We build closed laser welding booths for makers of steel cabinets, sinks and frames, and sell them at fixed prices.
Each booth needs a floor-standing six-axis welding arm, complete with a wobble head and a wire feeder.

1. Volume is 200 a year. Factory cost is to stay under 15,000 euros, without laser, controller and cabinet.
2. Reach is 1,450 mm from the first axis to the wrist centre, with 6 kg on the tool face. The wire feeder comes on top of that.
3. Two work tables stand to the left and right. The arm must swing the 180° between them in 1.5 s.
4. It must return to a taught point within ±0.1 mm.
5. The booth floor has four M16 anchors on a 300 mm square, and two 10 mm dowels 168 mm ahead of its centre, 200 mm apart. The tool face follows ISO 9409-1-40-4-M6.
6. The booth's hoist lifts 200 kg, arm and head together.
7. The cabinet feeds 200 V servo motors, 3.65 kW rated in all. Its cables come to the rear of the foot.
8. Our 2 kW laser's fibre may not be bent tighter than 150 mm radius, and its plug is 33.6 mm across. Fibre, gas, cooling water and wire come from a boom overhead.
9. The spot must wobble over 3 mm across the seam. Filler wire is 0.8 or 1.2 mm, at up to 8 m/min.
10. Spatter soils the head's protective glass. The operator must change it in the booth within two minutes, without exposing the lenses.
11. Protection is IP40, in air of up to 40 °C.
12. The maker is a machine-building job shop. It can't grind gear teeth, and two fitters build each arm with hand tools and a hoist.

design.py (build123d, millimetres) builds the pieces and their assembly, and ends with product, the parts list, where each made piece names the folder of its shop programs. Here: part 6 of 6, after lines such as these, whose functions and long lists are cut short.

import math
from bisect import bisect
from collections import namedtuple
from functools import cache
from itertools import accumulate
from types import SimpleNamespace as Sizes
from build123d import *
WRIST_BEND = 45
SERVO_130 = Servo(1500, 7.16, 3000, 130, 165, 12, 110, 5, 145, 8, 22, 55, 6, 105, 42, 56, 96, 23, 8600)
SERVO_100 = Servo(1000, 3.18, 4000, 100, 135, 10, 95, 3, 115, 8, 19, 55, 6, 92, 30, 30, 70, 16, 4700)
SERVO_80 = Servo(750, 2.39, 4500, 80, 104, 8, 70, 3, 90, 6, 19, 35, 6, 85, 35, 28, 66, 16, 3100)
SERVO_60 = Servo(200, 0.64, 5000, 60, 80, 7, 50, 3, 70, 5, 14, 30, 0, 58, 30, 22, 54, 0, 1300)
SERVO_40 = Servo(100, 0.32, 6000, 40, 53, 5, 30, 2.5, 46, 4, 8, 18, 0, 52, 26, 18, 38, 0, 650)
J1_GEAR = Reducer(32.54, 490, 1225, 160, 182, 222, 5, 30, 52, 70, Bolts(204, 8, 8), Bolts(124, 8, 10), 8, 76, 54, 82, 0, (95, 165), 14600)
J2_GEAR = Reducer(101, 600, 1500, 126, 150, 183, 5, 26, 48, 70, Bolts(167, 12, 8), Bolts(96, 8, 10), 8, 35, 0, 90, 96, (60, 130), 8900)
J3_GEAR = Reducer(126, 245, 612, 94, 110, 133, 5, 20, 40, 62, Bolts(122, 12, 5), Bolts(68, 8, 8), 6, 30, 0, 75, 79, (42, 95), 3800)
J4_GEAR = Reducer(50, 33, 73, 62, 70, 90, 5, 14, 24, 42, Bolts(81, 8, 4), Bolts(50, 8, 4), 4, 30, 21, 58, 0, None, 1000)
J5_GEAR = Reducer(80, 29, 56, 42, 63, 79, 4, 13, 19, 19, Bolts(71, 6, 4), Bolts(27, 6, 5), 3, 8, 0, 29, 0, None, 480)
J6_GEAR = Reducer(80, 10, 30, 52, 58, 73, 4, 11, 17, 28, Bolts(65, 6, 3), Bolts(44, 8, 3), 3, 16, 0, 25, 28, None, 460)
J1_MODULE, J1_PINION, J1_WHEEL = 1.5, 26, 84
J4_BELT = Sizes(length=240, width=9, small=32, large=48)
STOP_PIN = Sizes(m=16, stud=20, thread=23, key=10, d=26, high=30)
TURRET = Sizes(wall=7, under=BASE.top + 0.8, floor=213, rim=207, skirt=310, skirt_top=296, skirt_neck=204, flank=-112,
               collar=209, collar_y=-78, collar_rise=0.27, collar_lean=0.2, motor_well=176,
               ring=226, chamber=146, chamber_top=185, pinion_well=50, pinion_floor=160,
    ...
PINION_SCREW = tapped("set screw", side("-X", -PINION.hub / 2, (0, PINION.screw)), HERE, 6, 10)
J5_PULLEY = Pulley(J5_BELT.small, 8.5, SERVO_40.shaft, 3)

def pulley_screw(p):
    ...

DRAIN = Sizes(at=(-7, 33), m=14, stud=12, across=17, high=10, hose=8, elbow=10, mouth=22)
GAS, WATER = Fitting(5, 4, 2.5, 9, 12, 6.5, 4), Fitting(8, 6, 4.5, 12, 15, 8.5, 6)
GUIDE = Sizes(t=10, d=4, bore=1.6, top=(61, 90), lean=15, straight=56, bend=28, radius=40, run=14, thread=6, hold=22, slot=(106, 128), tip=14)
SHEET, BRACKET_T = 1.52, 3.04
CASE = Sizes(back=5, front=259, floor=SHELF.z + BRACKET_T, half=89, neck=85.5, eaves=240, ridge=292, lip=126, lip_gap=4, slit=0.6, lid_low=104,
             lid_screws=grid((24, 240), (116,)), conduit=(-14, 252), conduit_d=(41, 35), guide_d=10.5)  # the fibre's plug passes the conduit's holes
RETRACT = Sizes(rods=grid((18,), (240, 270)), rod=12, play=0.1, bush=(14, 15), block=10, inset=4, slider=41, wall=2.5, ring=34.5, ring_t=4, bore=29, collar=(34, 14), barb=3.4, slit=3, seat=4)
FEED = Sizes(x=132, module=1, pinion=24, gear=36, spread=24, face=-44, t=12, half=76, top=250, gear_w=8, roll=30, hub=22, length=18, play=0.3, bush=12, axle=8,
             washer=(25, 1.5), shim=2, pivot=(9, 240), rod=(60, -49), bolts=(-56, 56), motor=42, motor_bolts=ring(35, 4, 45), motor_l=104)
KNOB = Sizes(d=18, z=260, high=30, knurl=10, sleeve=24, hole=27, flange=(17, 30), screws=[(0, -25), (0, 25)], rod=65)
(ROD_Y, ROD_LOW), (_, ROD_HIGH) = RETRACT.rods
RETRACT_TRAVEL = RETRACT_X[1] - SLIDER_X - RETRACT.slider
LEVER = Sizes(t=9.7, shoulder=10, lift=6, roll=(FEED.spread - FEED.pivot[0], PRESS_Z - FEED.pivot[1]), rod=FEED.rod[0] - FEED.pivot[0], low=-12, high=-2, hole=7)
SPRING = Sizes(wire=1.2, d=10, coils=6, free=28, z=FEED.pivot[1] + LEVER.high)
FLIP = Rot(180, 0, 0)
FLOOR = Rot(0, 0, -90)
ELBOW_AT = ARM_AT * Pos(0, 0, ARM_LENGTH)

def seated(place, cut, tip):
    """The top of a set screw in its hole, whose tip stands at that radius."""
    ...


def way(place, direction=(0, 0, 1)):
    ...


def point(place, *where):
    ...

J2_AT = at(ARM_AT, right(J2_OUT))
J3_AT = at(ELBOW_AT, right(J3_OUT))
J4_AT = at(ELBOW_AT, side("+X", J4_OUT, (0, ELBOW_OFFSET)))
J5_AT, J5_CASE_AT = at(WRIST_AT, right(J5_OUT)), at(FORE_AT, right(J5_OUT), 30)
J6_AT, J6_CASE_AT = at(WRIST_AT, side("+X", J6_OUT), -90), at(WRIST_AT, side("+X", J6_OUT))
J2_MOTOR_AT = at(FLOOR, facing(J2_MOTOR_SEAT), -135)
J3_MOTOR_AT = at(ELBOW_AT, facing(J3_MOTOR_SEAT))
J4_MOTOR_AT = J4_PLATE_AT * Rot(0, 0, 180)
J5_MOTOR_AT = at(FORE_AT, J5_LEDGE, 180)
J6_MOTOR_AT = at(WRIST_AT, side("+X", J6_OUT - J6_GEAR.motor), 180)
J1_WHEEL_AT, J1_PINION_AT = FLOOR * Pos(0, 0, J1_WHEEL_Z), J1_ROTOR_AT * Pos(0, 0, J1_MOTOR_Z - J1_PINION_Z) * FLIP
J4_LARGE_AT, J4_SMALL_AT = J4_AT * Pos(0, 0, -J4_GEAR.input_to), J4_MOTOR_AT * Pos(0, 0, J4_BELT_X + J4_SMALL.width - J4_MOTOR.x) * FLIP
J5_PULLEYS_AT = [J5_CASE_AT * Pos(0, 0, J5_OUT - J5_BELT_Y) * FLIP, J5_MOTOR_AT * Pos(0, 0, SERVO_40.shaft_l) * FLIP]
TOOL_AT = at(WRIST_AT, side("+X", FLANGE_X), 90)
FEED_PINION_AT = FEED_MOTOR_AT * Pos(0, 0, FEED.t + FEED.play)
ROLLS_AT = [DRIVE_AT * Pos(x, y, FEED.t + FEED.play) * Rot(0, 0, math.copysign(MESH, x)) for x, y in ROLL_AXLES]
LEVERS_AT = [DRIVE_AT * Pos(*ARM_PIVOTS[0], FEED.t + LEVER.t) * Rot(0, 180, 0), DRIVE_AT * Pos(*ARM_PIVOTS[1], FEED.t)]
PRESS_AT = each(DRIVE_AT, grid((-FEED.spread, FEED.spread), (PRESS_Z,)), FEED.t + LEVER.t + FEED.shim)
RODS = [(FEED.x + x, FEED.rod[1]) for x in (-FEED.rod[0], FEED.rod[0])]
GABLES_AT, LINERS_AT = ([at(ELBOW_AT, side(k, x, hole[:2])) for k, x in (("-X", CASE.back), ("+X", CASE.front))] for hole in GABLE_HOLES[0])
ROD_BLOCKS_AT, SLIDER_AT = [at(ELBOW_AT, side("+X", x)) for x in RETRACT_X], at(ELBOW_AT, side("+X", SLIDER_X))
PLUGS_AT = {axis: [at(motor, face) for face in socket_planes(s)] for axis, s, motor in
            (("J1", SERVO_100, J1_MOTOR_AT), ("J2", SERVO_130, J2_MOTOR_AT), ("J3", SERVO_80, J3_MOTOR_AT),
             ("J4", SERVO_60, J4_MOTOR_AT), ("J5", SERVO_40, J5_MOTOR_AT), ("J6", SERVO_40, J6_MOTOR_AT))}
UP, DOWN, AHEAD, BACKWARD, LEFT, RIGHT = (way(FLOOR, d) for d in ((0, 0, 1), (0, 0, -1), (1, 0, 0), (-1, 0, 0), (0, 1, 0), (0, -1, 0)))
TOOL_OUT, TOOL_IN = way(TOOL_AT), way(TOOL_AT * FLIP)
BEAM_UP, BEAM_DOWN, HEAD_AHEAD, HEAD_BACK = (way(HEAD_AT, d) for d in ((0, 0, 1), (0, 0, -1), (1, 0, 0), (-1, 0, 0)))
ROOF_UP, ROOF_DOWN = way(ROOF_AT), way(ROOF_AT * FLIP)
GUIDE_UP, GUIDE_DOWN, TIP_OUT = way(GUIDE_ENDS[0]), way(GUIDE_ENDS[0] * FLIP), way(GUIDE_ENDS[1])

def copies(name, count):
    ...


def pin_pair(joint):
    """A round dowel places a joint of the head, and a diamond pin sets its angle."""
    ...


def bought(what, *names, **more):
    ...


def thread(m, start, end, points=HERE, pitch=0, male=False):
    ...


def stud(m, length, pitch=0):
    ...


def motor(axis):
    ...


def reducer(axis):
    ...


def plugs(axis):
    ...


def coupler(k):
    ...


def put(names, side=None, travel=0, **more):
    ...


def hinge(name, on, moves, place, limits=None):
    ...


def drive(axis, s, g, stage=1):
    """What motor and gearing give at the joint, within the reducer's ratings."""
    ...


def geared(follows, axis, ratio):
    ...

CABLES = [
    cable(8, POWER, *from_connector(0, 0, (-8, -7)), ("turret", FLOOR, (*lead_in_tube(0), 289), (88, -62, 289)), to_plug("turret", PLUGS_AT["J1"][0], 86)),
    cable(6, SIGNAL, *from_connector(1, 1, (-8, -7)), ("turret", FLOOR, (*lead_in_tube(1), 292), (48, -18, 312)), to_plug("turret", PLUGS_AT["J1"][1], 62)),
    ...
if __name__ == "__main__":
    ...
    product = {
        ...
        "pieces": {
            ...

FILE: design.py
            **bought("spring-energised PTFE face seal 23.5x28.2, 1.9 free, for a D28 window", "Window seal", material="PTFE", finish="#f0f0e8 plastic", grams=0.6),
            **bought("push-in bulkhead fitting M10x1 for 4 mm liner", "Liner fitting", material="brass", finish="#2a5db0 plastic", grams=9, threads=stud(10, 7, 1)),
            **bought("push-in elbow M5 for 4 mm hose", "Gas fitting", material="brass", finish="brass", grams=8, threads=stud(GAS.m, GAS.stud)),
            **bought("push-in elbow M8x1 for 6 mm hose", "Water fitting", material="brass", finish="brass", grams=14, threads=stud(WATER.m, WATER.stud, 1)),
            **bought("push-in elbow M10x1 for 8 mm hose", "J1 drain elbow", material="brass", finish="nickel", grams=30, threads=stud(10, 8, 1)),
            **bought("push-in bulkhead union M14x1.5 for 8 mm hose, tapped M10x1", "J1 drain union", material="brass", finish="nickel", grams=24,
                     threads=stud(DRAIN.m, DRAIN.stud, 1.5) + thread(10, DRAIN.high, 1, pitch=1)),
            **bought("ring lug M4 for 2.5 mm2", "Earth lug", material="copper", finish="tin", grams=1),
            **bought("rotary shaft seal DIN 3760 A 30x42x7", "J3 seal", material="rubber NBR", finish="black rubber", grams=12),
            **bought("rotary shaft seal DIN 3760 A 35x50x8", "J2 seal", material="rubber NBR", finish="black rubber", grams=16),
            **bought("rotary shaft seal DIN 3760 A 50x65x8", "J1 seal", material="rubber NBR", finish="black rubber", grams=21),
            **bought("screw plug DIN 908 M10x1 with bonded seal", "J1 drain plug", "J1 grease plug", "J2 outlet plug", "J3 outlet plug", "Drain plug", "Grease plug", material="steel", finish="zinc steel", grams=6, threads=stud(10, 8, 1)),
            **bought("seam camera 12 V 2 W, C-mount", "Camera", material="aluminium", finish="#1c4a6e aluminium", grams=130, threads=thread(25.4, 0, 6, pitch=0.794)),

            **bought("shim ring 8x12x2", "Inner shim", "Outer shim", material="steel", finish="steel", grams=1),
            **bought("shoulder screw ISO 7379 8x10 M6", "Arm pivot", material="steel", finish="blackened steel", grams=10, threads=stud(6, 9.5)),
            **bought("shoulder screw ISO 7379 8x20 M6", "Roll axle", material="steel", finish="blackened steel", grams=14, threads=stud(6, 9.5)),
            **bought("sintered bush 8x12x16", "Roll bush", material="sintered bronze", finish="bronze", grams=7),
            **bought("hardened thrust washer 8.2x25x1.5", "Roll washer", material="steel", finish="steel", grams=5),
            **bought("split cable bush for a 16 mm tube", "J4 cable bush", material="rubber EPDM", finish="black rubber", grams=1),
            **bought("split cable bush for a 19 mm bore", "J5 cable bush", material="rubber EPDM", finish="black rubber", grams=1),
            **bought("split cable bush 40 for a 44.5 mm tube", "J1 cable bush", material="rubber EPDM", finish="black rubber", grams=8),
            **bought("split cable grip grommet 44, for six leads", "Harness grommet", material="rubber EPDM", finish="black rubber", grams=17),
            **bought("spacer sleeve 5.3x10x32", "Harness spacer", material="steel", finish="zinc steel", grams=14),
            **bought("self-adhesive closed-cell EPDM foam strip 3.5 x 3.5", "Turret gasket", material="foam", finish="#d8d8d8 rubber", grams=3),
            **bought("split cable grip grommet 32, for leads of 11 and 9", "Spout grommet", material="rubber EPDM", finish="black rubber", grams=5),
            **bought("stop pin M16 10.9 with polyurethane sleeve 26x30", "J1 stop", material="steel", finish="black rubber", grams=110, threads=stud(STOP_PIN.m, STOP_PIN.stud)),
            **bought("split snap bush 28.8 for a 35 mm hole", "Conduit gland", material="PA6", finish="black plastic", grams=8),
            **bought("split snap bush 36 for a 41 mm hole", "Conduit inlet bush", material="PA6", finish="black plastic", grams=9),
            **bought("split stop collar for 28 mm conduit", "Conduit collar", material="PA6", finish="black plastic", grams=4),
            **bought("PTFE-lined wrapped bush ISO 3547 12x14x15", "Slider bush", material="steel", finish="tin", grams=4),
            **bought("split cable gland M32x1.5 for leads of 9 and 6", "Turret gland", material="PA6", finish="black plastic", grams=28, threads=stud(TURRET.gland_m, 10, 1.5)),
            **bought("split cable clip for two leads", "Lead clip", material="PA6", finish="black plastic", grams=1),
            **bought("strap saddle 22 mm", "Hose saddle", material="aluminium", finish="#55585c aluminium", grams=9),
            **bought("timing belt HTD 240-3M-9", "J4 belt", material="rubber CR", finish="black rubber", grams=6),
            **bought("timing belt HTD 486-3M-6", "J5 belt", material="rubber CR", finish="black rubber", grams=8),
            **bought("toothed lock washer DIN 6797 A 4.3", "Earth lock washer", material="steel", finish="zinc steel", grams=0.2),
            **bought("wire tip 1.2 mm, M4x0.5", "Wire tip", material="copper", finish="copper", grams=3, threads=thread(GUIDE.d, 1 - GUIDE.thread, 0, pitch=0.5)),
        },
        "bodies": {
            "base": [
                "Base-1", "J1 cable tube-1", "J1 dowel-1", "J1 drain elbow-1", "J1 drain union-1", "J1 drain plug-1", "J1 reducer output-1", "J1 output O-ring-1",
                *copies("J1 output screw", 8), "Connector plate-1", *copies("Battery standoff", 4), "Battery board-1", *copies("Battery board screw", 4),
                "Battery grommet-1", "Battery cover-1", *copies("Battery cover screw", 2), "Power connector-1", *copies("Power connector screw", 4),
                "Base connector-1", *copies("Connector screw", 4), "Earth lock washer-1", "Earth lug-1", "Earth screw-1", "Bonding washer-1", "Bonding screw-1",
                *copies("Connector plate screw", 6), *copies("J1 cable bush", 2), *copies("Base plug", 6), *copies("Harness bar", 2), *copies("Harness spacer", 4)[:2],
                *copies("Harness bar screw", 2),
            ],
            "turret": [
                "Turret-1", "J1 seal-1", "J1 stop-1", "J1 reducer case-1", "J1 reducer bearing-1", "J1 case O-ring-1", *copies("J1 case screw", 8),
                "J1 grease plug-1", "J1 motor stator-1", "J1 motor brake-1", "J1 motor encoder-1", "J1 motor O-ring-1", *copies("J1 motor screw", 4),
                *plugs("J1"), "J2 seal-1", "J2 reducer case-1", "J2 reducer bearing-1", "J2 case O-ring-1",
                *copies("J2 case screw", 12), "J2 motor stator-1", "J2 motor brake-1", "J2 motor encoder-1", "J2 motor O-ring-1",
                *copies("J2 motor screw", 4), *plugs("J2"), "Zero pin-1", "J2 outlet plug-1", "Turret gland-1", "Conduit elbow-1",
                *copies("Conduit elbow screw", 4), "Turret cover-1", "Turret gasket-1", *copies("Turret cover screw", 4),
                "Harness clamp-1", "Harness grommet-1", "Harness pinch screw-1", *copies("Harness spacer", 4)[2:], *copies("Harness clamp screw", 2),
            ],
            "J1 input": ["J1 reducer input-1", "J1 wheel-1", *copies("J1 wheel screw", 6)],
            "J1 rotor": ["J1 motor rotor-1", "J1 pinion-1", "J1 pinion screw-1"],
            "arm": [
                "J2 reducer output-1", "J2 output O-ring-1", "J2 dowel-1", "Lower arm-1", *copies("J2 output washer", 8),
                *copies("J2 output screw", 8), *copies("Arm plug", 6), "J3 reducer output-1", "J3 output O-ring-1", "J3 dowel-1",
                *copies("J3 output washer", 8), *copies("J3 output screw", 8), *copies("Grease plug", 2), "Arm cover-1", *copies("Arm cover screw", 4),
            ],
            "J2 rotor": ["J2 reducer input-1", "J2 motor rotor-1", "J2 shaft screw-1"],
            "elbow": [
                "Elbow housing-1", "J3 seal-1", "J3 reducer case-1", "J3 reducer bearing-1", "J3 case O-ring-1", *copies("J3 case screw", 12),
                "J3 motor stator-1", "J3 motor brake-1", "J3 motor encoder-1", "J3 motor O-ring-1", *copies("J3 motor screw", 4), "J4 reducer case-1",
                "J4 reducer bearing-1", *copies("J4 case screw", 8), *copies("J4 jack screw", 4), "J4 motor plate-1", "J4 motor stator-1",
                "J4 motor brake-1", "J4 motor encoder-1", *copies("J4 motor screw", 4), *copies("J4 plate screw", 2), "J4 belt-1", "Breather-1",
                "Drain plug-1", "J3 outlet plug-1", "Elbow cover-1", "Spout grommet-1", "Spout clip-1", *copies("Elbow cover screw", 7), "Elbow hood-1", *copies("Hood grommet", 2),
                *copies("Elbow hood screw", 4), *plugs("J3"), *plugs("J4"), *copies("Feeder spacer", 2), "Feeder case-1", *copies("Shelf nut", 3),
                *copies("Lid nut", 4), *copies("Display standoff", 4), "Display glass-1", "Display bezel-1", *copies("Bezel screw", 4),
                "Feeder shelf-1", *copies("Shelf screw", 3), "Feeder grommet-1", "Elbow grommet-1", "Drive plate-1", "Feed motor-1", *copies("Feed motor screw", 4),
                *copies("Roll axle", 2), *copies("Guide block", 2), *copies("Guide block screw", 4), *copies("Arm pivot", 2),
                *copies("Pressure rod", 2), *copies("Pressure spring", 2), *copies("Pressure knob", 2), *copies("Drive plate screw", 2),
                *copies("Wire guide", 2), "Conduit inlet bush-1", "Conduit gland-1", "Liner washer-1", *copies("Liner fitting", 2), *copies("Liner nut", 2),
                *copies("Feeder screw", 4), "Feeder board-1", *copies("Feeder board screw", 4), "Feeder lid-1", *copies("Roof nut", 8),
                *copies("Lid screw", 4), *copies("Knob collar", 2), *copies("Collar screw", 4), *copies("Hose saddle", 2), *copies("Saddle screw", 4),
                *copies("Rod block", 2), *copies("Retractor rod", 2), "Spring seat-1", "Retractor spring-1", *copies("Rod block screw", 4),
                *copies("Lid top screw", 2), *copies("Coupler insert", 2), *copies("Elbow coupler screw", 2), *coupler(1), *coupler(2),
            ],
            "slider": ["Conduit slider-1", *copies("Slider bush", 4), "Conduit collar-1"],
            "J3 rotor": ["J3 reducer input-1", "J3 motor rotor-1", "J3 shaft screw-1"],
            "forearm": [
                "J4 reducer output-1", "J4 dowel-1", "Forearm-1", "J4 cable tube-1", "J4 cable bush-1", *plugs("J5"), "Lead clip-1", "Lead clip screw-1",
                *copies("J4 output screw", 8), "Blanking plug-1", "J5 reducer case-1", "J5 reducer bearing-1", *copies("J5 case screw", 6),
                "J5 bearing outer ring-1", "J5 wave washer-1", "J5 bearing cap-1", *copies("J5 cap screw", 6), "J5 motor plate-1",
                "J5 motor stator-1", "J5 motor brake-1", "J5 motor encoder-1", *copies("J5 motor screw", 4), *copies("J5 plate washer", 4),
                *copies("J5 plate screw", 4), "J5 belt-1", *copies("Forearm cover", 2), *copies("Forearm cover screw", 18), *coupler(3), *copies("Forearm coupler screw", 2),
            ],
            "J4 input": ["J4 reducer input-1", "J4 reducer pulley-1", "J4 reducer pulley screw-1"],
            "J4 rotor": ["J4 motor rotor-1", "J4 motor pulley-1", "J4 motor pulley screw-1"],
            "wrist": [
                "Wrist body-1", "J5 reducer output-1", "J5 dowel-1", *copies("J5 output screw", 6), "J5 journal-1", *copies("J5 journal screw", 4),
                "J5 bearing inner ring-1", "J5 cable bush-1", "J6 reducer case-1", "J6 reducer bearing-1", "J6 motor stator-1", "J6 motor brake-1",
                "J6 motor encoder-1", *copies("J6 motor screw", 4), *plugs("J6"), *copies("J6 case screw", 6),
            ],
            "J5 input": ["J5 reducer input-1", "J5 pulley-1", "J5 pulley screw-1"],
            "J5 rotor": ["J5 motor rotor-1", "J5 pulley-2", "J5 pulley screw-2"],
            "head": [
                "J6 reducer output-1", "J6 dowel-1", "Tool flange-1", *copies("J6 output screw", 8), "Tool dowel-1", "Head adapter-1",
                *copies("Adapter screw", 4), "Head bracket-1", *copies("Bracket screw", 4), *pin_pair("Head"), "Head back plate-1",
                *copies("Back plate screw", 2), *copies("Water fitting", 2), "Head body-1", *copies("Scanner", 2), *copies("Scanner screw", 8), "Mirror cover-1",
                *copies("Mirror cover screw", 2), "Beam splitter-1", "Beam splitter screw-1", "Camera ring-1", "Camera lens-1", "Camera-1",
                "Beam way plug-1", "Collimator housing-1", "Collimating lens-1", "Collimator O-ring-1", "Lens spacer-1", "Fibre socket-1",
                *copies("Purge plug", 3), "Window housing-1", "Fixed window-1", "Focusing lens-1", "Focusing lens O-ring-1", "Nozzle collar-1",
                *copies("Stack screw", 4), "Window drawer-1", "Protective window-1", "Window seal-1", *copies("Drawer screw", 2), "Gas fitting-1",
                "Nozzle stem-1", "Nozzle tube-1", "Nozzle tip-1", *copies("Head body screw", 4), "Fibre plug-1", "Conduit boot-1", "Guide clamp-1", "Clamp screw-1",
                "Guide slide-1", "Guide tube-1", "Guide screw-1", "Liner coupling-1", "Wire tip-1", "Slide washer-1", "Slide screw-1",
                *pin_pair("Bracket"), *pin_pair("Body"), "Beam splitter dowel-1", *copies("Collar front screw", 2), "Conduit stay-1", *copies("Stay screw", 4),
                *copies("Boot insert", 4), *copies("Boot screw", 4), "Boot clip-1", "Liner clip-1", "Liner clip screw-1",
            ],
            "J6 rotor": ["J6 reducer input-1", "J6 motor rotor-1", "J6 shaft screw-1"],
            "feed rotor": ["Feed motor shaft-1", "Feed pinion-1", "Feed pinion screw-1"],
            "rear roll": ["Feed gear-1", "Roll bush-1", "Roll key-1", "Feed roll-1", "Roll washer-1"],
            "front roll": ["Feed gear-2", "Roll bush-2", "Roll key-2", "Feed roll-2", "Roll washer-2"],
            "rear pressure arm": ["Pressure arm-1", "Inner shim-1", "Pressure roll hub-1", "Outer shim-1", "Pressure roll screw-1"],
            "front pressure arm": ["Pressure arm-2", "Inner shim-2", "Pressure roll hub-2", "Outer shim-2", "Pressure roll screw-2"],
            "rear idler": ["Pressure roll-1"],
            "front idler": ["Pressure roll-2"],
        },
        # Screws, set screws and threaded rods go in with threadlocker, but for those of covers and of the window drawer
        "joins": [
            ["J1 cable tube-1", "Base-1", "glue"], ["J4 cable tube-1", "Forearm-1", "glue"], ["J1 dowel-1", "Base-1", "press"],
            ["J2 dowel-1", "Lower arm-1", "press"], ["J3 dowel-1", "Lower arm-1", "press"], ["J4 dowel-1", "Forearm-1", "press"],
            ["J5 dowel-1", "Wrist body-1", "press"], ["J6 dowel-1", "Tool flange-1", "press"], ["Tool dowel-1", "Tool flange-1", "press"],
            ["J1 seal-1", "Turret-1", "press"], ["J2 seal-1", "Turret-1", "press"], ["J3 seal-1", "Elbow housing-1", "press"],
            ["J5 bearing inner ring-1", "J5 journal-1", "press"], ["Blanking plug-1", "Forearm-1", "snap"],
            *[[plug, f"{axis} motor {part}-1", "press"] for axis in PLUGS_AT for plug, part in zip(plugs(axis), ("brake", "encoder"))],
            *[[plug, coupler(k)[0], "press"] for k in (1, 2, 3) for plug in coupler(k)[1:]], *[[insert, "Elbow cover-1", "press"] for insert in copies("Coupler insert", 2)],
            *[[standoff, "Connector plate-1", "press"] for standoff in copies("Battery standoff", 4)],
            *[[standoff, "Feeder case-1", "press"] for standoff in copies("Display standoff", 4)],
            *[[nut, "Feeder case-1", "press"] for nut in copies("Shelf nut", 3) + copies("Lid nut", 4)], *[[nut, "Feeder lid-1", "press"] for nut in copies("Roof nut", 8)],
            *[[plug, "Lower arm-1", "press"] for plug in copies("Arm plug", 6)], ["Spout grommet-1", "Elbow cover-1", "press"],
            *[[plug, "Base-1", "press"] for plug in copies("Base plug", 6)], *[[bush, "J1 cable tube-1", "press"] for bush in copies("J1 cable bush", 2)],
            ["Harness clamp-1", "Harness grommet-1", "clamp"], ["Turret gasket-1", "Turret cover-1", "glue"],
            *[[pin, "Head bracket-1", "press"] for pin in pin_pair("Head")],
            *[[grommet, "Elbow hood-1", "snap"] for grommet in copies("Hood grommet", 2)],
            *[[f"Roll {part}-{k}", f"Feed gear-{k}", "press"] for k in (1, 2) for part in ("bush", "key")],
            ["J4 cable bush-1", "J4 cable tube-1", "press"], ["J5 cable bush-1", "J5 journal-1", "press"], ["Feeder grommet-1", "Feeder shelf-1", "snap"], ["Elbow grommet-1", "Elbow housing-1", "snap"],
            ["Guide clamp-1", "Nozzle tube-1", "clamp"], ["Nozzle tube-1", "Nozzle stem-1", "clamp"], ["Window seal-1", "Window drawer-1", "press"],
            ["Beam splitter dowel-1", "Head body-1", "press"], ["Fixed window-1", "Window housing-1", "glue"],
            *[[pin, "Head adapter-1", "press"] for pin in pin_pair("Bracket")], *[[pin, "Head body-1", "press"] for pin in pin_pair("Body")],
            *[[insert, "Conduit boot-1", "press"] for insert in copies("Boot insert", 4)], *[[bush, "Feeder case-1", "snap"] for bush in ("Conduit inlet bush-1", "Conduit gland-1")],
            ["Spout clip-1", "Elbow cover-1", "snap"], ["Boot clip-1", "Conduit boot-1", "snap"], *[[bush, "Conduit slider-1", "glue"] for bush in copies("Slider bush", 4)],
            ["Battery grommet-1", "Connector plate-1", "snap"], *[[rod, block, "glue"] for rod in copies("Retractor rod", 2) for block in copies("Rod block", 2)],
            ["J4 reducer pulley-1", "J4 reducer input-1", "glue"], ["J4 motor pulley-1", "J4 motor rotor-1", "glue"],
            ["J5 pulley-1", "J5 reducer input-1", "glue"], ["J5 pulley-2", "J5 motor rotor-1", "glue"],
        ],
        # The ranges are the controller's for the bare flange. With this head J5 goes from 95 up to the full 90 down, and J4 and J6 turn +-90;
        # beyond 75 up the two narrow to +-10, and beyond 45 down to +-30, where the conduit would need a loop
        # At R150 the conduit would then need from 260 to 880 between feeder and boot, and at its R160.5 perhaps more: 695 lie there, the retractor gives 185 more, and what is left over glides back.
        "joints": [
            hinge("J1", "base", "turret", FLOOR, [-170, 170]),
            hinge("J2", "turret", "arm", J2_AT * FLIP, [-95, 120]),
            hinge("J3", "arm", "elbow", J3_AT * FLIP, [-145, 74]),
            hinge("J4", "elbow", "forearm", J4_AT, [-190, 190]),
            hinge("J5", "forearm", "wrist", J5_AT * FLIP, [-135 - WRIST_BEND, 135 - WRIST_BEND]),
            hinge("J6", "wrist", "head", J6_AT, [-360, 360]),
            hinge("J1 input", "turret", "J1 input", J1_WHEEL_AT), hinge("J1 rotor", "turret", "J1 rotor", J1_PINION_AT),
            hinge("J2 rotor", "turret", "J2 rotor", J2_MOTOR_AT * FLIP), hinge("J3 rotor", "elbow", "J3 rotor", J3_MOTOR_AT * FLIP),
            hinge("J4 input", "elbow", "J4 input", J4_LARGE_AT), hinge("J4 rotor", "elbow", "J4 rotor", J4_MOTOR_AT),
            hinge("J5 input", "forearm", "J5 input", J5_PULLEYS_AT[0]), hinge("J5 rotor", "forearm", "J5 rotor", J5_MOTOR_AT),
            hinge("J6 rotor", "wrist", "J6 rotor", J6_MOTOR_AT), hinge("feed", "elbow", "feed rotor", FEED_PINION_AT),
            *[hinge(f"{end} roll", "elbow", f"{end} roll", place) for end, place in zip(("rear", "front"), ROLLS_AT)],
            *[hinge(f"{end} pressure arm", "elbow", f"{end} pressure arm", place, [0, LEVER.lift]) for end, place in zip(("rear", "front"), LEVERS_AT)],
            *[hinge(f"{end} idler", f"{end} pressure arm", f"{end} idler", place) for end, place in zip(("rear", "front"), PRESS_AT)],
            {"name": "conduit", "type": "slide", "on": "elbow", "moves": "slider", "at": point(SLIDER_AT, ROD_Y, (ROD_LOW + ROD_HIGH) / 2, RETRACT.slider / 2), "axis": AHEAD, "range": [0, RETRACT_TRAVEL]},
        ],
        "stops": [{"joint": f"{end} pressure arm", "at": 0, "between": [f"Pressure roll-{k}", f"Feed roll-{k}"]} for k, end in ((1, "rear"), (2, "front"))]
        + [{"joint": "conduit", "at": 0, "between": ["Conduit slider-1", "Rod block-1"]}, {"joint": "conduit", "at": RETRACT_TRAVEL, "between": ["Conduit slider-1", "Rod block-2"]}],
        "springs": [{"copy": f"Pressure spring-{k + 1}", "from": ["elbow", point(ELBOW_AT, *RODS[k], KNOB.z)], "to": [f"{end} pressure arm", point(ELBOW_AT, *RODS[k], SPRING.z)]}
                    for k, end in enumerate(("rear", "front"))]
        + [{"copy": "Retractor spring-1", "from": ["elbow", point(GABLES_AT[1], 0, 0, -SHEET - RETRACT.seat)], "to": ["slider", point(SLIDER_AT, *CASE.conduit, RETRACT.ring_t)]}],
        "couples": [
            geared("J1 input", "J1", -J1_GEAR.ratio), geared("J2 rotor", "J2", J2_GEAR.ratio), geared("J3 rotor", "J3", -J3_GEAR.ratio),
            geared("J4 input", "J4", -J4_GEAR.ratio), geared("J5 input", "J5", -J5_GEAR.ratio), geared("J6 rotor", "J6", -J6_GEAR.ratio),
            {"follows": "J1 rotor", "drive": "J1 input", "ratio": -J1_WHEEL / J1_PINION, "between": ["J1 pinion-1", "J1 wheel-1"]},
            {"follows": "J4 rotor", "drive": "J4 input", "between": ["J4 motor pulley-1", "J4 reducer pulley-1"], "belt": "J4 belt-1"},
            {"follows": "J5 rotor", "drive": "J5 input", "between": ["J5 pulley-2", "J5 pulley-1"], "belt": "J5 belt-1"},
            *[{"follows": f"{end} roll", "drive": "feed", "ratio": -FEED.pinion / FEED.gear, "between": [f"Feed gear-{k}", "Feed pinion-1"]} for k, end in ((1, "rear"), (2, "front"))],
            *[{"follows": f"{end} idler", "drive": f"{end} roll", "friction": True, "between": [f"Pressure roll-{k}", f"Feed roll-{k}"]} for k, end in ((1, "rear"), (2, "front"))],
        ],
        "drives": [
            drive("J1", SERVO_100, J1_GEAR, J1_WHEEL / J1_PINION), drive("J2", SERVO_130, J2_GEAR), drive("J3", SERVO_80, J3_GEAR),
            drive("J4", SERVO_60, J4_GEAR, J4_BELT.large / J4_BELT.small), drive("J5", SERVO_40, J5_GEAR), drive("J6", SERVO_40, J6_GEAR),
            {"joint": "feed", "by": ["Feed motor-1", "Feed motor shaft-1"], "rated": 1.2, "peak": 3, "speed": 900},
        ],
        "tools": [{"on": "Tool flange-1", "at": point(TOOL_AT, 0, 0, 0), "payload_kg": 6}],
        "cables": CABLES,
        # The harness is pulled in before covers, grommets and connector plate close, and belts are slipped on while their motors are loose
        "order": [
            put("Base-1"), put("J1 cable tube-1", UP, 150), put("J1 dowel-1", UP, 30), put("J1 drain elbow-1", DOWN, 80),
            put(copies("Base plug", 6), UP, 15), put("J1 cable bush-1", DOWN, 25), put("J1 cable bush-2", UP, 25),
            {"group": "turret", "steps": [
                put("Turret-1"), put("J1 seal-1", DOWN, 70), put("J1 stop-1", DOWN, 80),
                {"group": "J1 gear", "steps": [
                    put(reducer("J1")), put("J1 wheel-1", UP, 20), put(copies("J1 wheel screw", 6), UP, 26), put("J1 case O-ring-1", UP, 20),
                    put("J1 output O-ring-1", DOWN, 20),
                ]},
                put("@J1 gear", DOWN, 60), put(copies("J1 case screw", 8), DOWN, 50),
            ]},
            put("@turret", UP, 160), put(copies("J1 output screw", 8), DOWN, 45), put("J1 grease plug-1", UP, 400),
            put(copies("Harness spacer", 4)[:2], DOWN, 70), put("Harness bar-1", DOWN, 40), put("Harness bar-2", DOWN, 30), put(copies("Harness bar screw", 2), DOWN, 75),
            {"group": "harness grip", "steps": [
                put("Harness clamp-1"), put("Harness grommet-1", UP, 20), put("Harness pinch screw-1", RIGHT, 26),
            ]},
            put(copies("Harness spacer", 4)[2:], UP, 400), put("@harness grip", UP, 400), put(copies("Harness clamp screw", 2), UP, 400),
            {"group": "J1 drive", "steps": [
                put(motor("J1")), put("J1 motor O-ring-1", DOWN, 70), put("J1 pinion-1", DOWN, 45),
                put("J1 pinion screw-1", way(seated(J1_PINION_AT, PINION_SCREW, SERVO_100.shaft / 2 + 6)), 45),
            ]},
            put("@J1 drive", UP, 400), put(copies("J1 motor screw", 4), UP, 30), put(plugs("J1"), AHEAD, 12),
            put("J2 seal-1", LEFT, 110),
            {"group": "J2 gear", "steps": [
                put(reducer("J2")), put("J2 case O-ring-1", LEFT, 20), put("J2 output O-ring-1", RIGHT, 20),
            ]},
            put("@J2 gear", RIGHT, 180), put(copies("J2 case screw", 12), RIGHT, 50),
            {"group": "J2 drive", "steps": [
                put(motor("J2")), put("J2 motor O-ring-1", RIGHT, 70),
            ]},
            put("@J2 drive", LEFT, 160), put(copies("J2 motor screw", 4), LEFT, 35), put(plugs("J2"), way(PLUGS_AT["J2"][0]), 12),
            put("J2 outlet plug-1", UP, 20), put("J2 shaft screw-1", RIGHT, 60), put("Zero pin-1", RIGHT, 110),
            put("Turret gland-1", LEFT, 30), put("Conduit elbow-1", RIGHT, 30), put(copies("Conduit elbow screw", 4), RIGHT, 22),
            {"group": "turret cover", "steps": [
                put("Turret cover-1"), put("Turret gasket-1", way(FLOOR, (0.8, 0, -0.6)), 30),
            ]},
            put("@turret cover", way(FLOOR, (-0.8, 0, 0.6)), 300), put(copies("Turret cover screw", 4), BACKWARD, 90),
            {"group": "lower arm", "steps": [
                put("Lower arm-1"), put("J2 dowel-1", LEFT, 30), put("J3 dowel-1", LEFT, 30),
            ]},
            put("@lower arm", RIGHT, 130), put(copies("J2 output washer", 8), RIGHT, 45), put(copies("J2 output screw", 8), RIGHT, 45), put(copies("Arm plug", 6), LEFT, 15),
            {"group": "elbow", "steps": [
                put("Elbow housing-1"), put("J3 seal-1", LEFT, 50),
                {"group": "J3 gear", "steps": [
                    put(reducer("J3")), put("J3 case O-ring-1", LEFT, 20), put("J3 output O-ring-1", RIGHT, 20),
                ]},
                put("@J3 gear", RIGHT, 110), put(copies("J3 case screw", 12), RIGHT, 40),
                {"group": "J3 drive", "steps": [
                    put(motor("J3")), put("J3 motor O-ring-1", RIGHT, 70),
                ]},
                put("@J3 drive", LEFT, 80), put(copies("J3 motor screw", 4), LEFT, 28), put("J3 shaft screw-1", RIGHT, 65),
                {"group": "J4 gear", "steps": [
                    put(reducer("J4")), put("J4 reducer pulley-1", BACKWARD, 20), put("J4 reducer pulley screw-1", LEFT, 40),
                ]},
                put("@J4 gear", AHEAD, 70), put(copies("J4 case screw", 8), AHEAD, 30),
                {"group": "J4 drive", "steps": [
                    put("J4 motor plate-1"), put(motor("J4"), BACKWARD, 40), put(copies("J4 motor screw", 4), BACKWARD, 26),
                    put("J4 motor pulley-1", AHEAD, 20), put("J4 motor pulley screw-1", RIGHT, 30), put(copies("J4 jack screw", 4), LEFT, 25),
                ]},
                put("@J4 drive", LEFT, 50), put(copies("J4 plate screw", 2), LEFT, 40), put("J4 belt-1", in_place="threaded"),
                put(plugs("J4"), RIGHT, 12), put("Breather-1", DOWN, 40), put("Drain plug-1", DOWN, 40), put("J3 outlet plug-1", DOWN, 20),
            ]},
            put("@elbow", LEFT, 130), put(copies("J3 output washer", 8), RIGHT, 40), put(copies("J3 output screw", 8), RIGHT, 40),
            put(copies("Grease plug", 2), RIGHT, 40), put("Arm cover-1", RIGHT, 130), put(copies("Arm cover screw", 4), RIGHT, 40),
            {"group": "forearm", "steps": [
                put("Forearm-1"), put("J4 dowel-1", BACKWARD, 30), put("J4 cable tube-1", BACKWARD, 25), put("J4 cable bush-1", AHEAD, 20),
            ]},
            put("@forearm", AHEAD, 80), put(copies("J4 output screw", 8), AHEAD, 30),
            put("Blanking plug-1", AHEAD, 170),
            {"group": "wrist", "steps": [
                put("Wrist body-1"), put("J5 dowel-1", LEFT, 30),
            ]},
            put("@wrist", AHEAD, 120),
            {"group": "J5 gear", "steps": [
                put(reducer("J5")),
            ]},
            put("@J5 gear", LEFT, 50), put(copies("J5 case screw", 6), LEFT, 22), put(copies("J5 output screw", 6), RIGHT, 100),
            {"group": "J6 drive", "steps": [
                put(reducer("J6")), put(motor("J6"), TOOL_IN, 30), put(copies("J6 motor screw", 4), TOOL_IN, 20),
                put("J6 shaft screw-1", TOOL_OUT, 20),
            ]},
            put("@J6 drive", TOOL_OUT, 125), put(copies("J6 case screw", 6), TOOL_OUT, 22), put(plugs("J6"), RIGHT, 45),
            {"group": "J5 support", "steps": [
                put("J5 journal-1"), put(["J5 bearing inner ring-1", "J5 bearing outer ring-1"], RIGHT, 25),
            ]},
            put("@J5 support", RIGHT, 40), put(copies("J5 journal screw", 4), RIGHT, 35), put("J5 wave washer-1", RIGHT, 20),
            put("J5 bearing cap-1", RIGHT, 30), put(copies("J5 cap screw", 6), RIGHT, 22), put("J5 cable bush-1", RIGHT, 20),
            {"group": "J5 drive", "steps": [
                put("J5 motor plate-1"), put(motor("J5"), RIGHT, 30), put(copies("J5 motor screw", 4), RIGHT, 20),
            ]},
            put("@J5 drive", LEFT, 125), put(copies("J5 plate washer", 4), LEFT, 20), put(copies("J5 plate screw", 4), LEFT, 22),
            put(copies("J5 pulley", 2), LEFT, 20),
            put("J5 pulley screw-1", way(seated(J5_PULLEYS_AT[0], pulley_screw(J5_PULLEY), J5_PULLEY.bore / 2 + 7.5)), 15),
            put("J5 pulley screw-2", BACKWARD, 15), put("J5 belt-1", in_place="threaded"),
            put(plugs("J5"), BACKWARD, 12), put("Lead clip-1", RIGHT, 15), put("Lead clip screw-1", RIGHT, 18), put("Lead coupler-3", RIGHT, 15),
            put(copies("Forearm coupler screw", 2), RIGHT, 18), put(coupler(3)[1:], AHEAD, 10),
            {"group": "flange", "steps": [
                put("Tool flange-1"), put("J6 dowel-1", TOOL_IN, 30), put("Tool dowel-1", TOOL_OUT, 20),
            ]},
            put("@flange", TOOL_OUT, 25), put(copies("J6 output screw", 8), TOOL_OUT, 22), put("Forearm cover-1", LEFT, 30), put("Forearm cover-2", RIGHT, 30),
            put(copies("Forearm cover screw", 18)[:9], LEFT, 18), put(copies("Forearm cover screw", 18)[9:], RIGHT, 18),
            {"group": "spout", "steps": [
                put("Elbow cover-1"), put("Spout grommet-1", BACKWARD, 25), put("Spout clip-1", DOWN, 40), put(copies("Coupler insert", 2), LEFT, 10),
                put("Lead coupler-1", LEFT, 10), put("Lead coupler-2", LEFT, 10), put(copies("Elbow coupler screw", 2), LEFT, 25), put(coupler(1)[1:] + coupler(2)[1:], BACKWARD, 10),
            ]},
            put("@spout", RIGHT, 30), put(copies("Elbow cover screw", 7), RIGHT, 20),
            {"group": "hood", "steps": [
                put("Elbow hood-1"), put(copies("Hood grommet", 2), LEFT, 15),
            ]},
            put("@hood", LEFT, 140), put(copies("Elbow hood screw", 4), LEFT, 45), put(plugs("J3"), AHEAD, 12),
            {"group": "panel", "steps": [
                put("Connector plate-1"), put(copies("Battery standoff", 4), AHEAD, 15), put("Battery grommet-1", BACKWARD, 15), put("Battery board-1", BACKWARD, 20),
                put(copies("Battery board screw", 4), BACKWARD, 16), put(["Power connector-1", "Base connector-1"], BACKWARD, 25),
                put(copies("Power connector screw", 4) + copies("Connector screw", 4), BACKWARD, 25), put("Earth lock washer-1", AHEAD, 15),
                put("Earth lug-1", AHEAD, 15), put("Earth screw-1", AHEAD, 16), put("Bonding washer-1", BACKWARD, 10), put("Bonding screw-1", BACKWARD, 20),
            ]},
            put("@panel", BACKWARD, 50), put(copies("Connector plate screw", 6), BACKWARD, 22), put("J1 drain union-1", BACKWARD, 35), put("J1 drain plug-1", BACKWARD, 25),
            put("Battery cover-1", BACKWARD, 35), put(copies("Battery cover screw", 2), BACKWARD, 35),
            {"group": "adapter", "steps": [
                put("Head adapter-1"), put(pin_pair("Bracket"), TOOL_OUT, 15),
            ]},
            put("@adapter", TOOL_OUT, 20), put(copies("Adapter screw", 4), TOOL_OUT, 26),
            {"group": "bracket", "steps": [
                put("Head bracket-1"), put(pin_pair("Head"), HEAD_AHEAD, 15),
            ]},
            put("@bracket", TOOL_OUT, 20), put(copies("Bracket screw", 4), TOOL_OUT, 80), put("Head back plate-1", HEAD_AHEAD, 20),
            put(copies("Back plate screw", 2), HEAD_AHEAD, 30), put("Water fitting-1", RIGHT, 15), put("Water fitting-2", LEFT, 15),
            {"group": "optics", "steps": [
                put("Head body-1"), put(pin_pair("Body"), HEAD_BACK, 15), put("Beam splitter dowel-1", HEAD_BACK, 15), put("Scanner-1", RIGHT, 80),
                put(copies("Scanner screw", 8)[:4], RIGHT, 60), put("Scanner-2", BEAM_UP, 40), put(copies("Scanner screw", 8)[4:], BEAM_UP, 60),
                put("Beam way plug-1", LEFT, 15), put("Mirror cover-1", HEAD_AHEAD, 15),
                put(copies("Mirror cover screw", 2), HEAD_AHEAD, 18), put("Beam splitter-1", BEAM_UP, 70), put("Beam splitter screw-1", RIGHT, 15),
                put("Camera ring-1", BEAM_UP, 15), put("Camera lens-1", BEAM_UP, 15), put("Camera-1", BEAM_UP, 15),
                put("Collimator housing-1", BEAM_UP, 15), put("Collimating lens-1", BEAM_UP, 55), put("Collimator O-ring-1", BEAM_UP, 50),
                put("Lens spacer-1", BEAM_UP, 50), put("Fibre socket-1", BEAM_UP, 25), put(copies("Purge plug", 3), BEAM_DOWN, 15),
                {"group": "window", "steps": [
                    put("Window housing-1"), put("Fixed window-1", BEAM_UP, 20), put("Focusing lens-1", BEAM_UP, 20), put("Focusing lens O-ring-1", BEAM_UP, 10),
                ]},
                put("@window", BEAM_DOWN, 20), put("Nozzle collar-1", BEAM_DOWN, 20), put(copies("Stack screw", 4), BEAM_DOWN, 60),
                {"group": "drawer", "steps": [
                    put("Window drawer-1"), put("Protective window-1", BEAM_UP, 10), put("Window seal-1", BEAM_UP, 10),
                ]},
                put("@drawer", HEAD_AHEAD, 150), put(copies("Drawer screw", 2), HEAD_AHEAD, 20), put("Gas fitting-1", RIGHT, 15),
                put(copies("Collar front screw", 2), HEAD_AHEAD, 15), put("Nozzle stem-1", BEAM_DOWN, 15), put("Nozzle tube-1", BEAM_DOWN, 55), put("Nozzle tip-1", BEAM_DOWN, 15),
            ]},
            put("@optics", HEAD_AHEAD, 30), put(copies("Head body screw", 4), HEAD_BACK, 35), put("Conduit stay-1", LEFT, 15), put(copies("Stay screw", 4), LEFT, 25),
            put("Liner clip-1", LEFT, 15), put("Liner clip screw-1", LEFT, 20), put("Fibre plug-1", BEAM_UP, 80),
            {"group": "boot", "steps": [
                put("Conduit boot-1"), put(copies("Boot insert", 4), LEFT, 15),
            ]},
            put("@boot", BEAM_UP, 65), put(copies("Boot screw", 4), LEFT, 20), put("Boot clip-1", HEAD_BACK, 40), put("Guide clamp-1", BEAM_DOWN, 140), put("Clamp screw-1", RIGHT, 26),
            {"group": "guide", "steps": [
                put("Guide slide-1"), put("Guide tube-1", GUIDE_DOWN, 40), put("Guide screw-1", RIGHT, 10), put("Liner coupling-1", GUIDE_UP, 12),
                put("Wire tip-1", TIP_OUT, 12),
            ]},
            put("@guide", RIGHT, 40), put("Slide washer-1", RIGHT, 10), put("Slide screw-1", RIGHT, 30), put("Elbow grommet-1", UP, 20), put(copies("Feeder spacer", 2), UP, 20),
            {"group": "feeder", "steps": [
                put("Feeder case-1"), put(copies("Shelf nut", 3), BACKWARD, 20), put(copies("Lid nut", 4)[:2], RIGHT, 5),
                put(copies("Lid nut", 4)[2:], LEFT, 5), put(copies("Display standoff", 4), AHEAD, 20), put("Display glass-1", AHEAD, 10),
                put("Display bezel-1", AHEAD, 10), put(copies("Bezel screw", 4), AHEAD, 20), put("Feeder shelf-1", DOWN, 40),
                put(copies("Shelf screw", 3), AHEAD, 16), put("Feeder grommet-1", UP, 200),
                {"group": "wire drive", "steps": [
                    put("Drive plate-1"), put(["Feed motor-1", "Feed motor shaft-1"], LEFT, 35), put(copies("Feed motor screw", 4), RIGHT, 22),
                    put("Feed pinion-1", RIGHT, 25), put("Feed pinion screw-1", AHEAD, 20),
                    *[{"group": f"gear {k}", "steps": [put(f"Feed gear-{k}"), put(f"Roll bush-{k}", RIGHT, 25), put(f"Roll key-{k}", way(place, (1, 0, 0)), 15)]} for k, place in enumerate(ROLLS_AT, 1)],
                    put("@gear 1", RIGHT, 25), put("@gear 2", RIGHT, 25), put(copies("Feed roll", 2), RIGHT, 15),
                    put(copies("Roll washer", 2), RIGHT, 10), put(copies("Roll axle", 2), RIGHT, 35), put(copies("Guide block", 2), RIGHT, 30),
                    put(copies("Guide block screw", 4), LEFT, 30), put(copies("Pressure arm", 2), RIGHT, 30), put(copies("Arm pivot", 2), RIGHT, 30),
                    put(copies("Inner shim", 2), RIGHT, 20), put(copies("Pressure roll hub", 2) + copies("Pressure roll", 2), RIGHT, 20),
                    put(copies("Outer shim", 2), RIGHT, 20), put(copies("Pressure roll screw", 2), RIGHT, 30), put(copies("Pressure rod", 2), UP, 45),
                    put(copies("Pressure spring", 2), UP, 50), put(copies("Pressure knob", 2), UP, 30),
                ]},
                put("@wire drive", UP, 200), put(copies("Drive plate screw", 2), DOWN, 26), put("Wire guide-1", BACKWARD, 35),
                put("Wire guide-2", AHEAD, 35), put("Conduit inlet bush-1", BACKWARD, 15), put("Conduit gland-1", AHEAD, 15),
                put("Liner fitting-1", BACKWARD, 15), put("Liner washer-1", AHEAD, 10), put("Liner fitting-2", AHEAD, 15),
                put("Liner nut-1", AHEAD, 12), put("Liner nut-2", BACKWARD, 12),
            ]},
            put("@feeder", UP, 30), put(copies("Feeder screw", 4), UP, 230), put("Feeder board-1", BACKWARD, 20),
            put(copies("Feeder board screw", 4), BACKWARD, 12),
            {"group": "retractor", "steps": [
                put("Rod block-2"), put(copies("Retractor rod", 2), BACKWARD, 20),
                {"group": "slider", "steps": [
                    put("Conduit slider-1"), put(copies("Slider bush", 4)[:2], BACKWARD, 20), put(copies("Slider bush", 4)[2:], AHEAD, 20),
                ]},
                put("@slider", BACKWARD, 50), put("Rod block-1", BACKWARD, 20),
            ]},
            put("@retractor", LEFT, 130), put(copies("Rod block screw", 4), UP, 20), put("Spring seat-1", BACKWARD, 15), put("Retractor spring-1", UP, 60),
            put("Conduit collar-1", BACKWARD, 40),
            {"group": "lid", "steps": [
                put("Feeder lid-1"), put(copies("Roof nut", 8), ROOF_DOWN, 5),
            ]},
            put("@lid", UP, 200), put(copies("Lid screw", 4)[:2], LEFT, 15), put(copies("Lid screw", 4)[2:], RIGHT, 15),
            put(copies("Lid top screw", 2), UP, 20), put(copies("Knob collar", 2), UP, 50), put(copies("Collar screw", 4), ROOF_UP, 16), put(copies("Hose saddle", 2), ROOF_UP, 15),
            put(copies("Saddle screw", 4), ROOF_UP, 16),
        ],
        "show": [
            {"move": {"J1": -50, "J2": 18, "J3": 8, "J4": -30, "J5": -25, "J6": 35}, "seconds": 1.4},
            {"move": {"J1": -30, "J2": 38, "J3": -8, "J4": -12, "J5": -28, "J6": 12}, "seconds": 0.8},
            {"move": {"J1": 30, "J4": 12, "J6": -12, "feed": 1440}, "seconds": 2.2, "steady": True},
            {"move": {"J1": 125, "J2": 10, "J3": -12, "J4": 20, "J5": 45, "J6": 15, "conduit": 85}, "seconds": 1.4},
            {"move": {"J1": 0, "J2": 0, "J3": 0, "J4": 0, "J5": 0, "J6": 0, "conduit": 0}, "seconds": 1.4},
        ],
        "stands": False,
        "mounted": ["Base-1"],
        "spec": {"grams": 176000, "volts": 200, "watts": 3650, "ip": 40, "mates": [["Tool flange-1", "PCD 40"], ["Base-1", "holes 300"]]},
    }
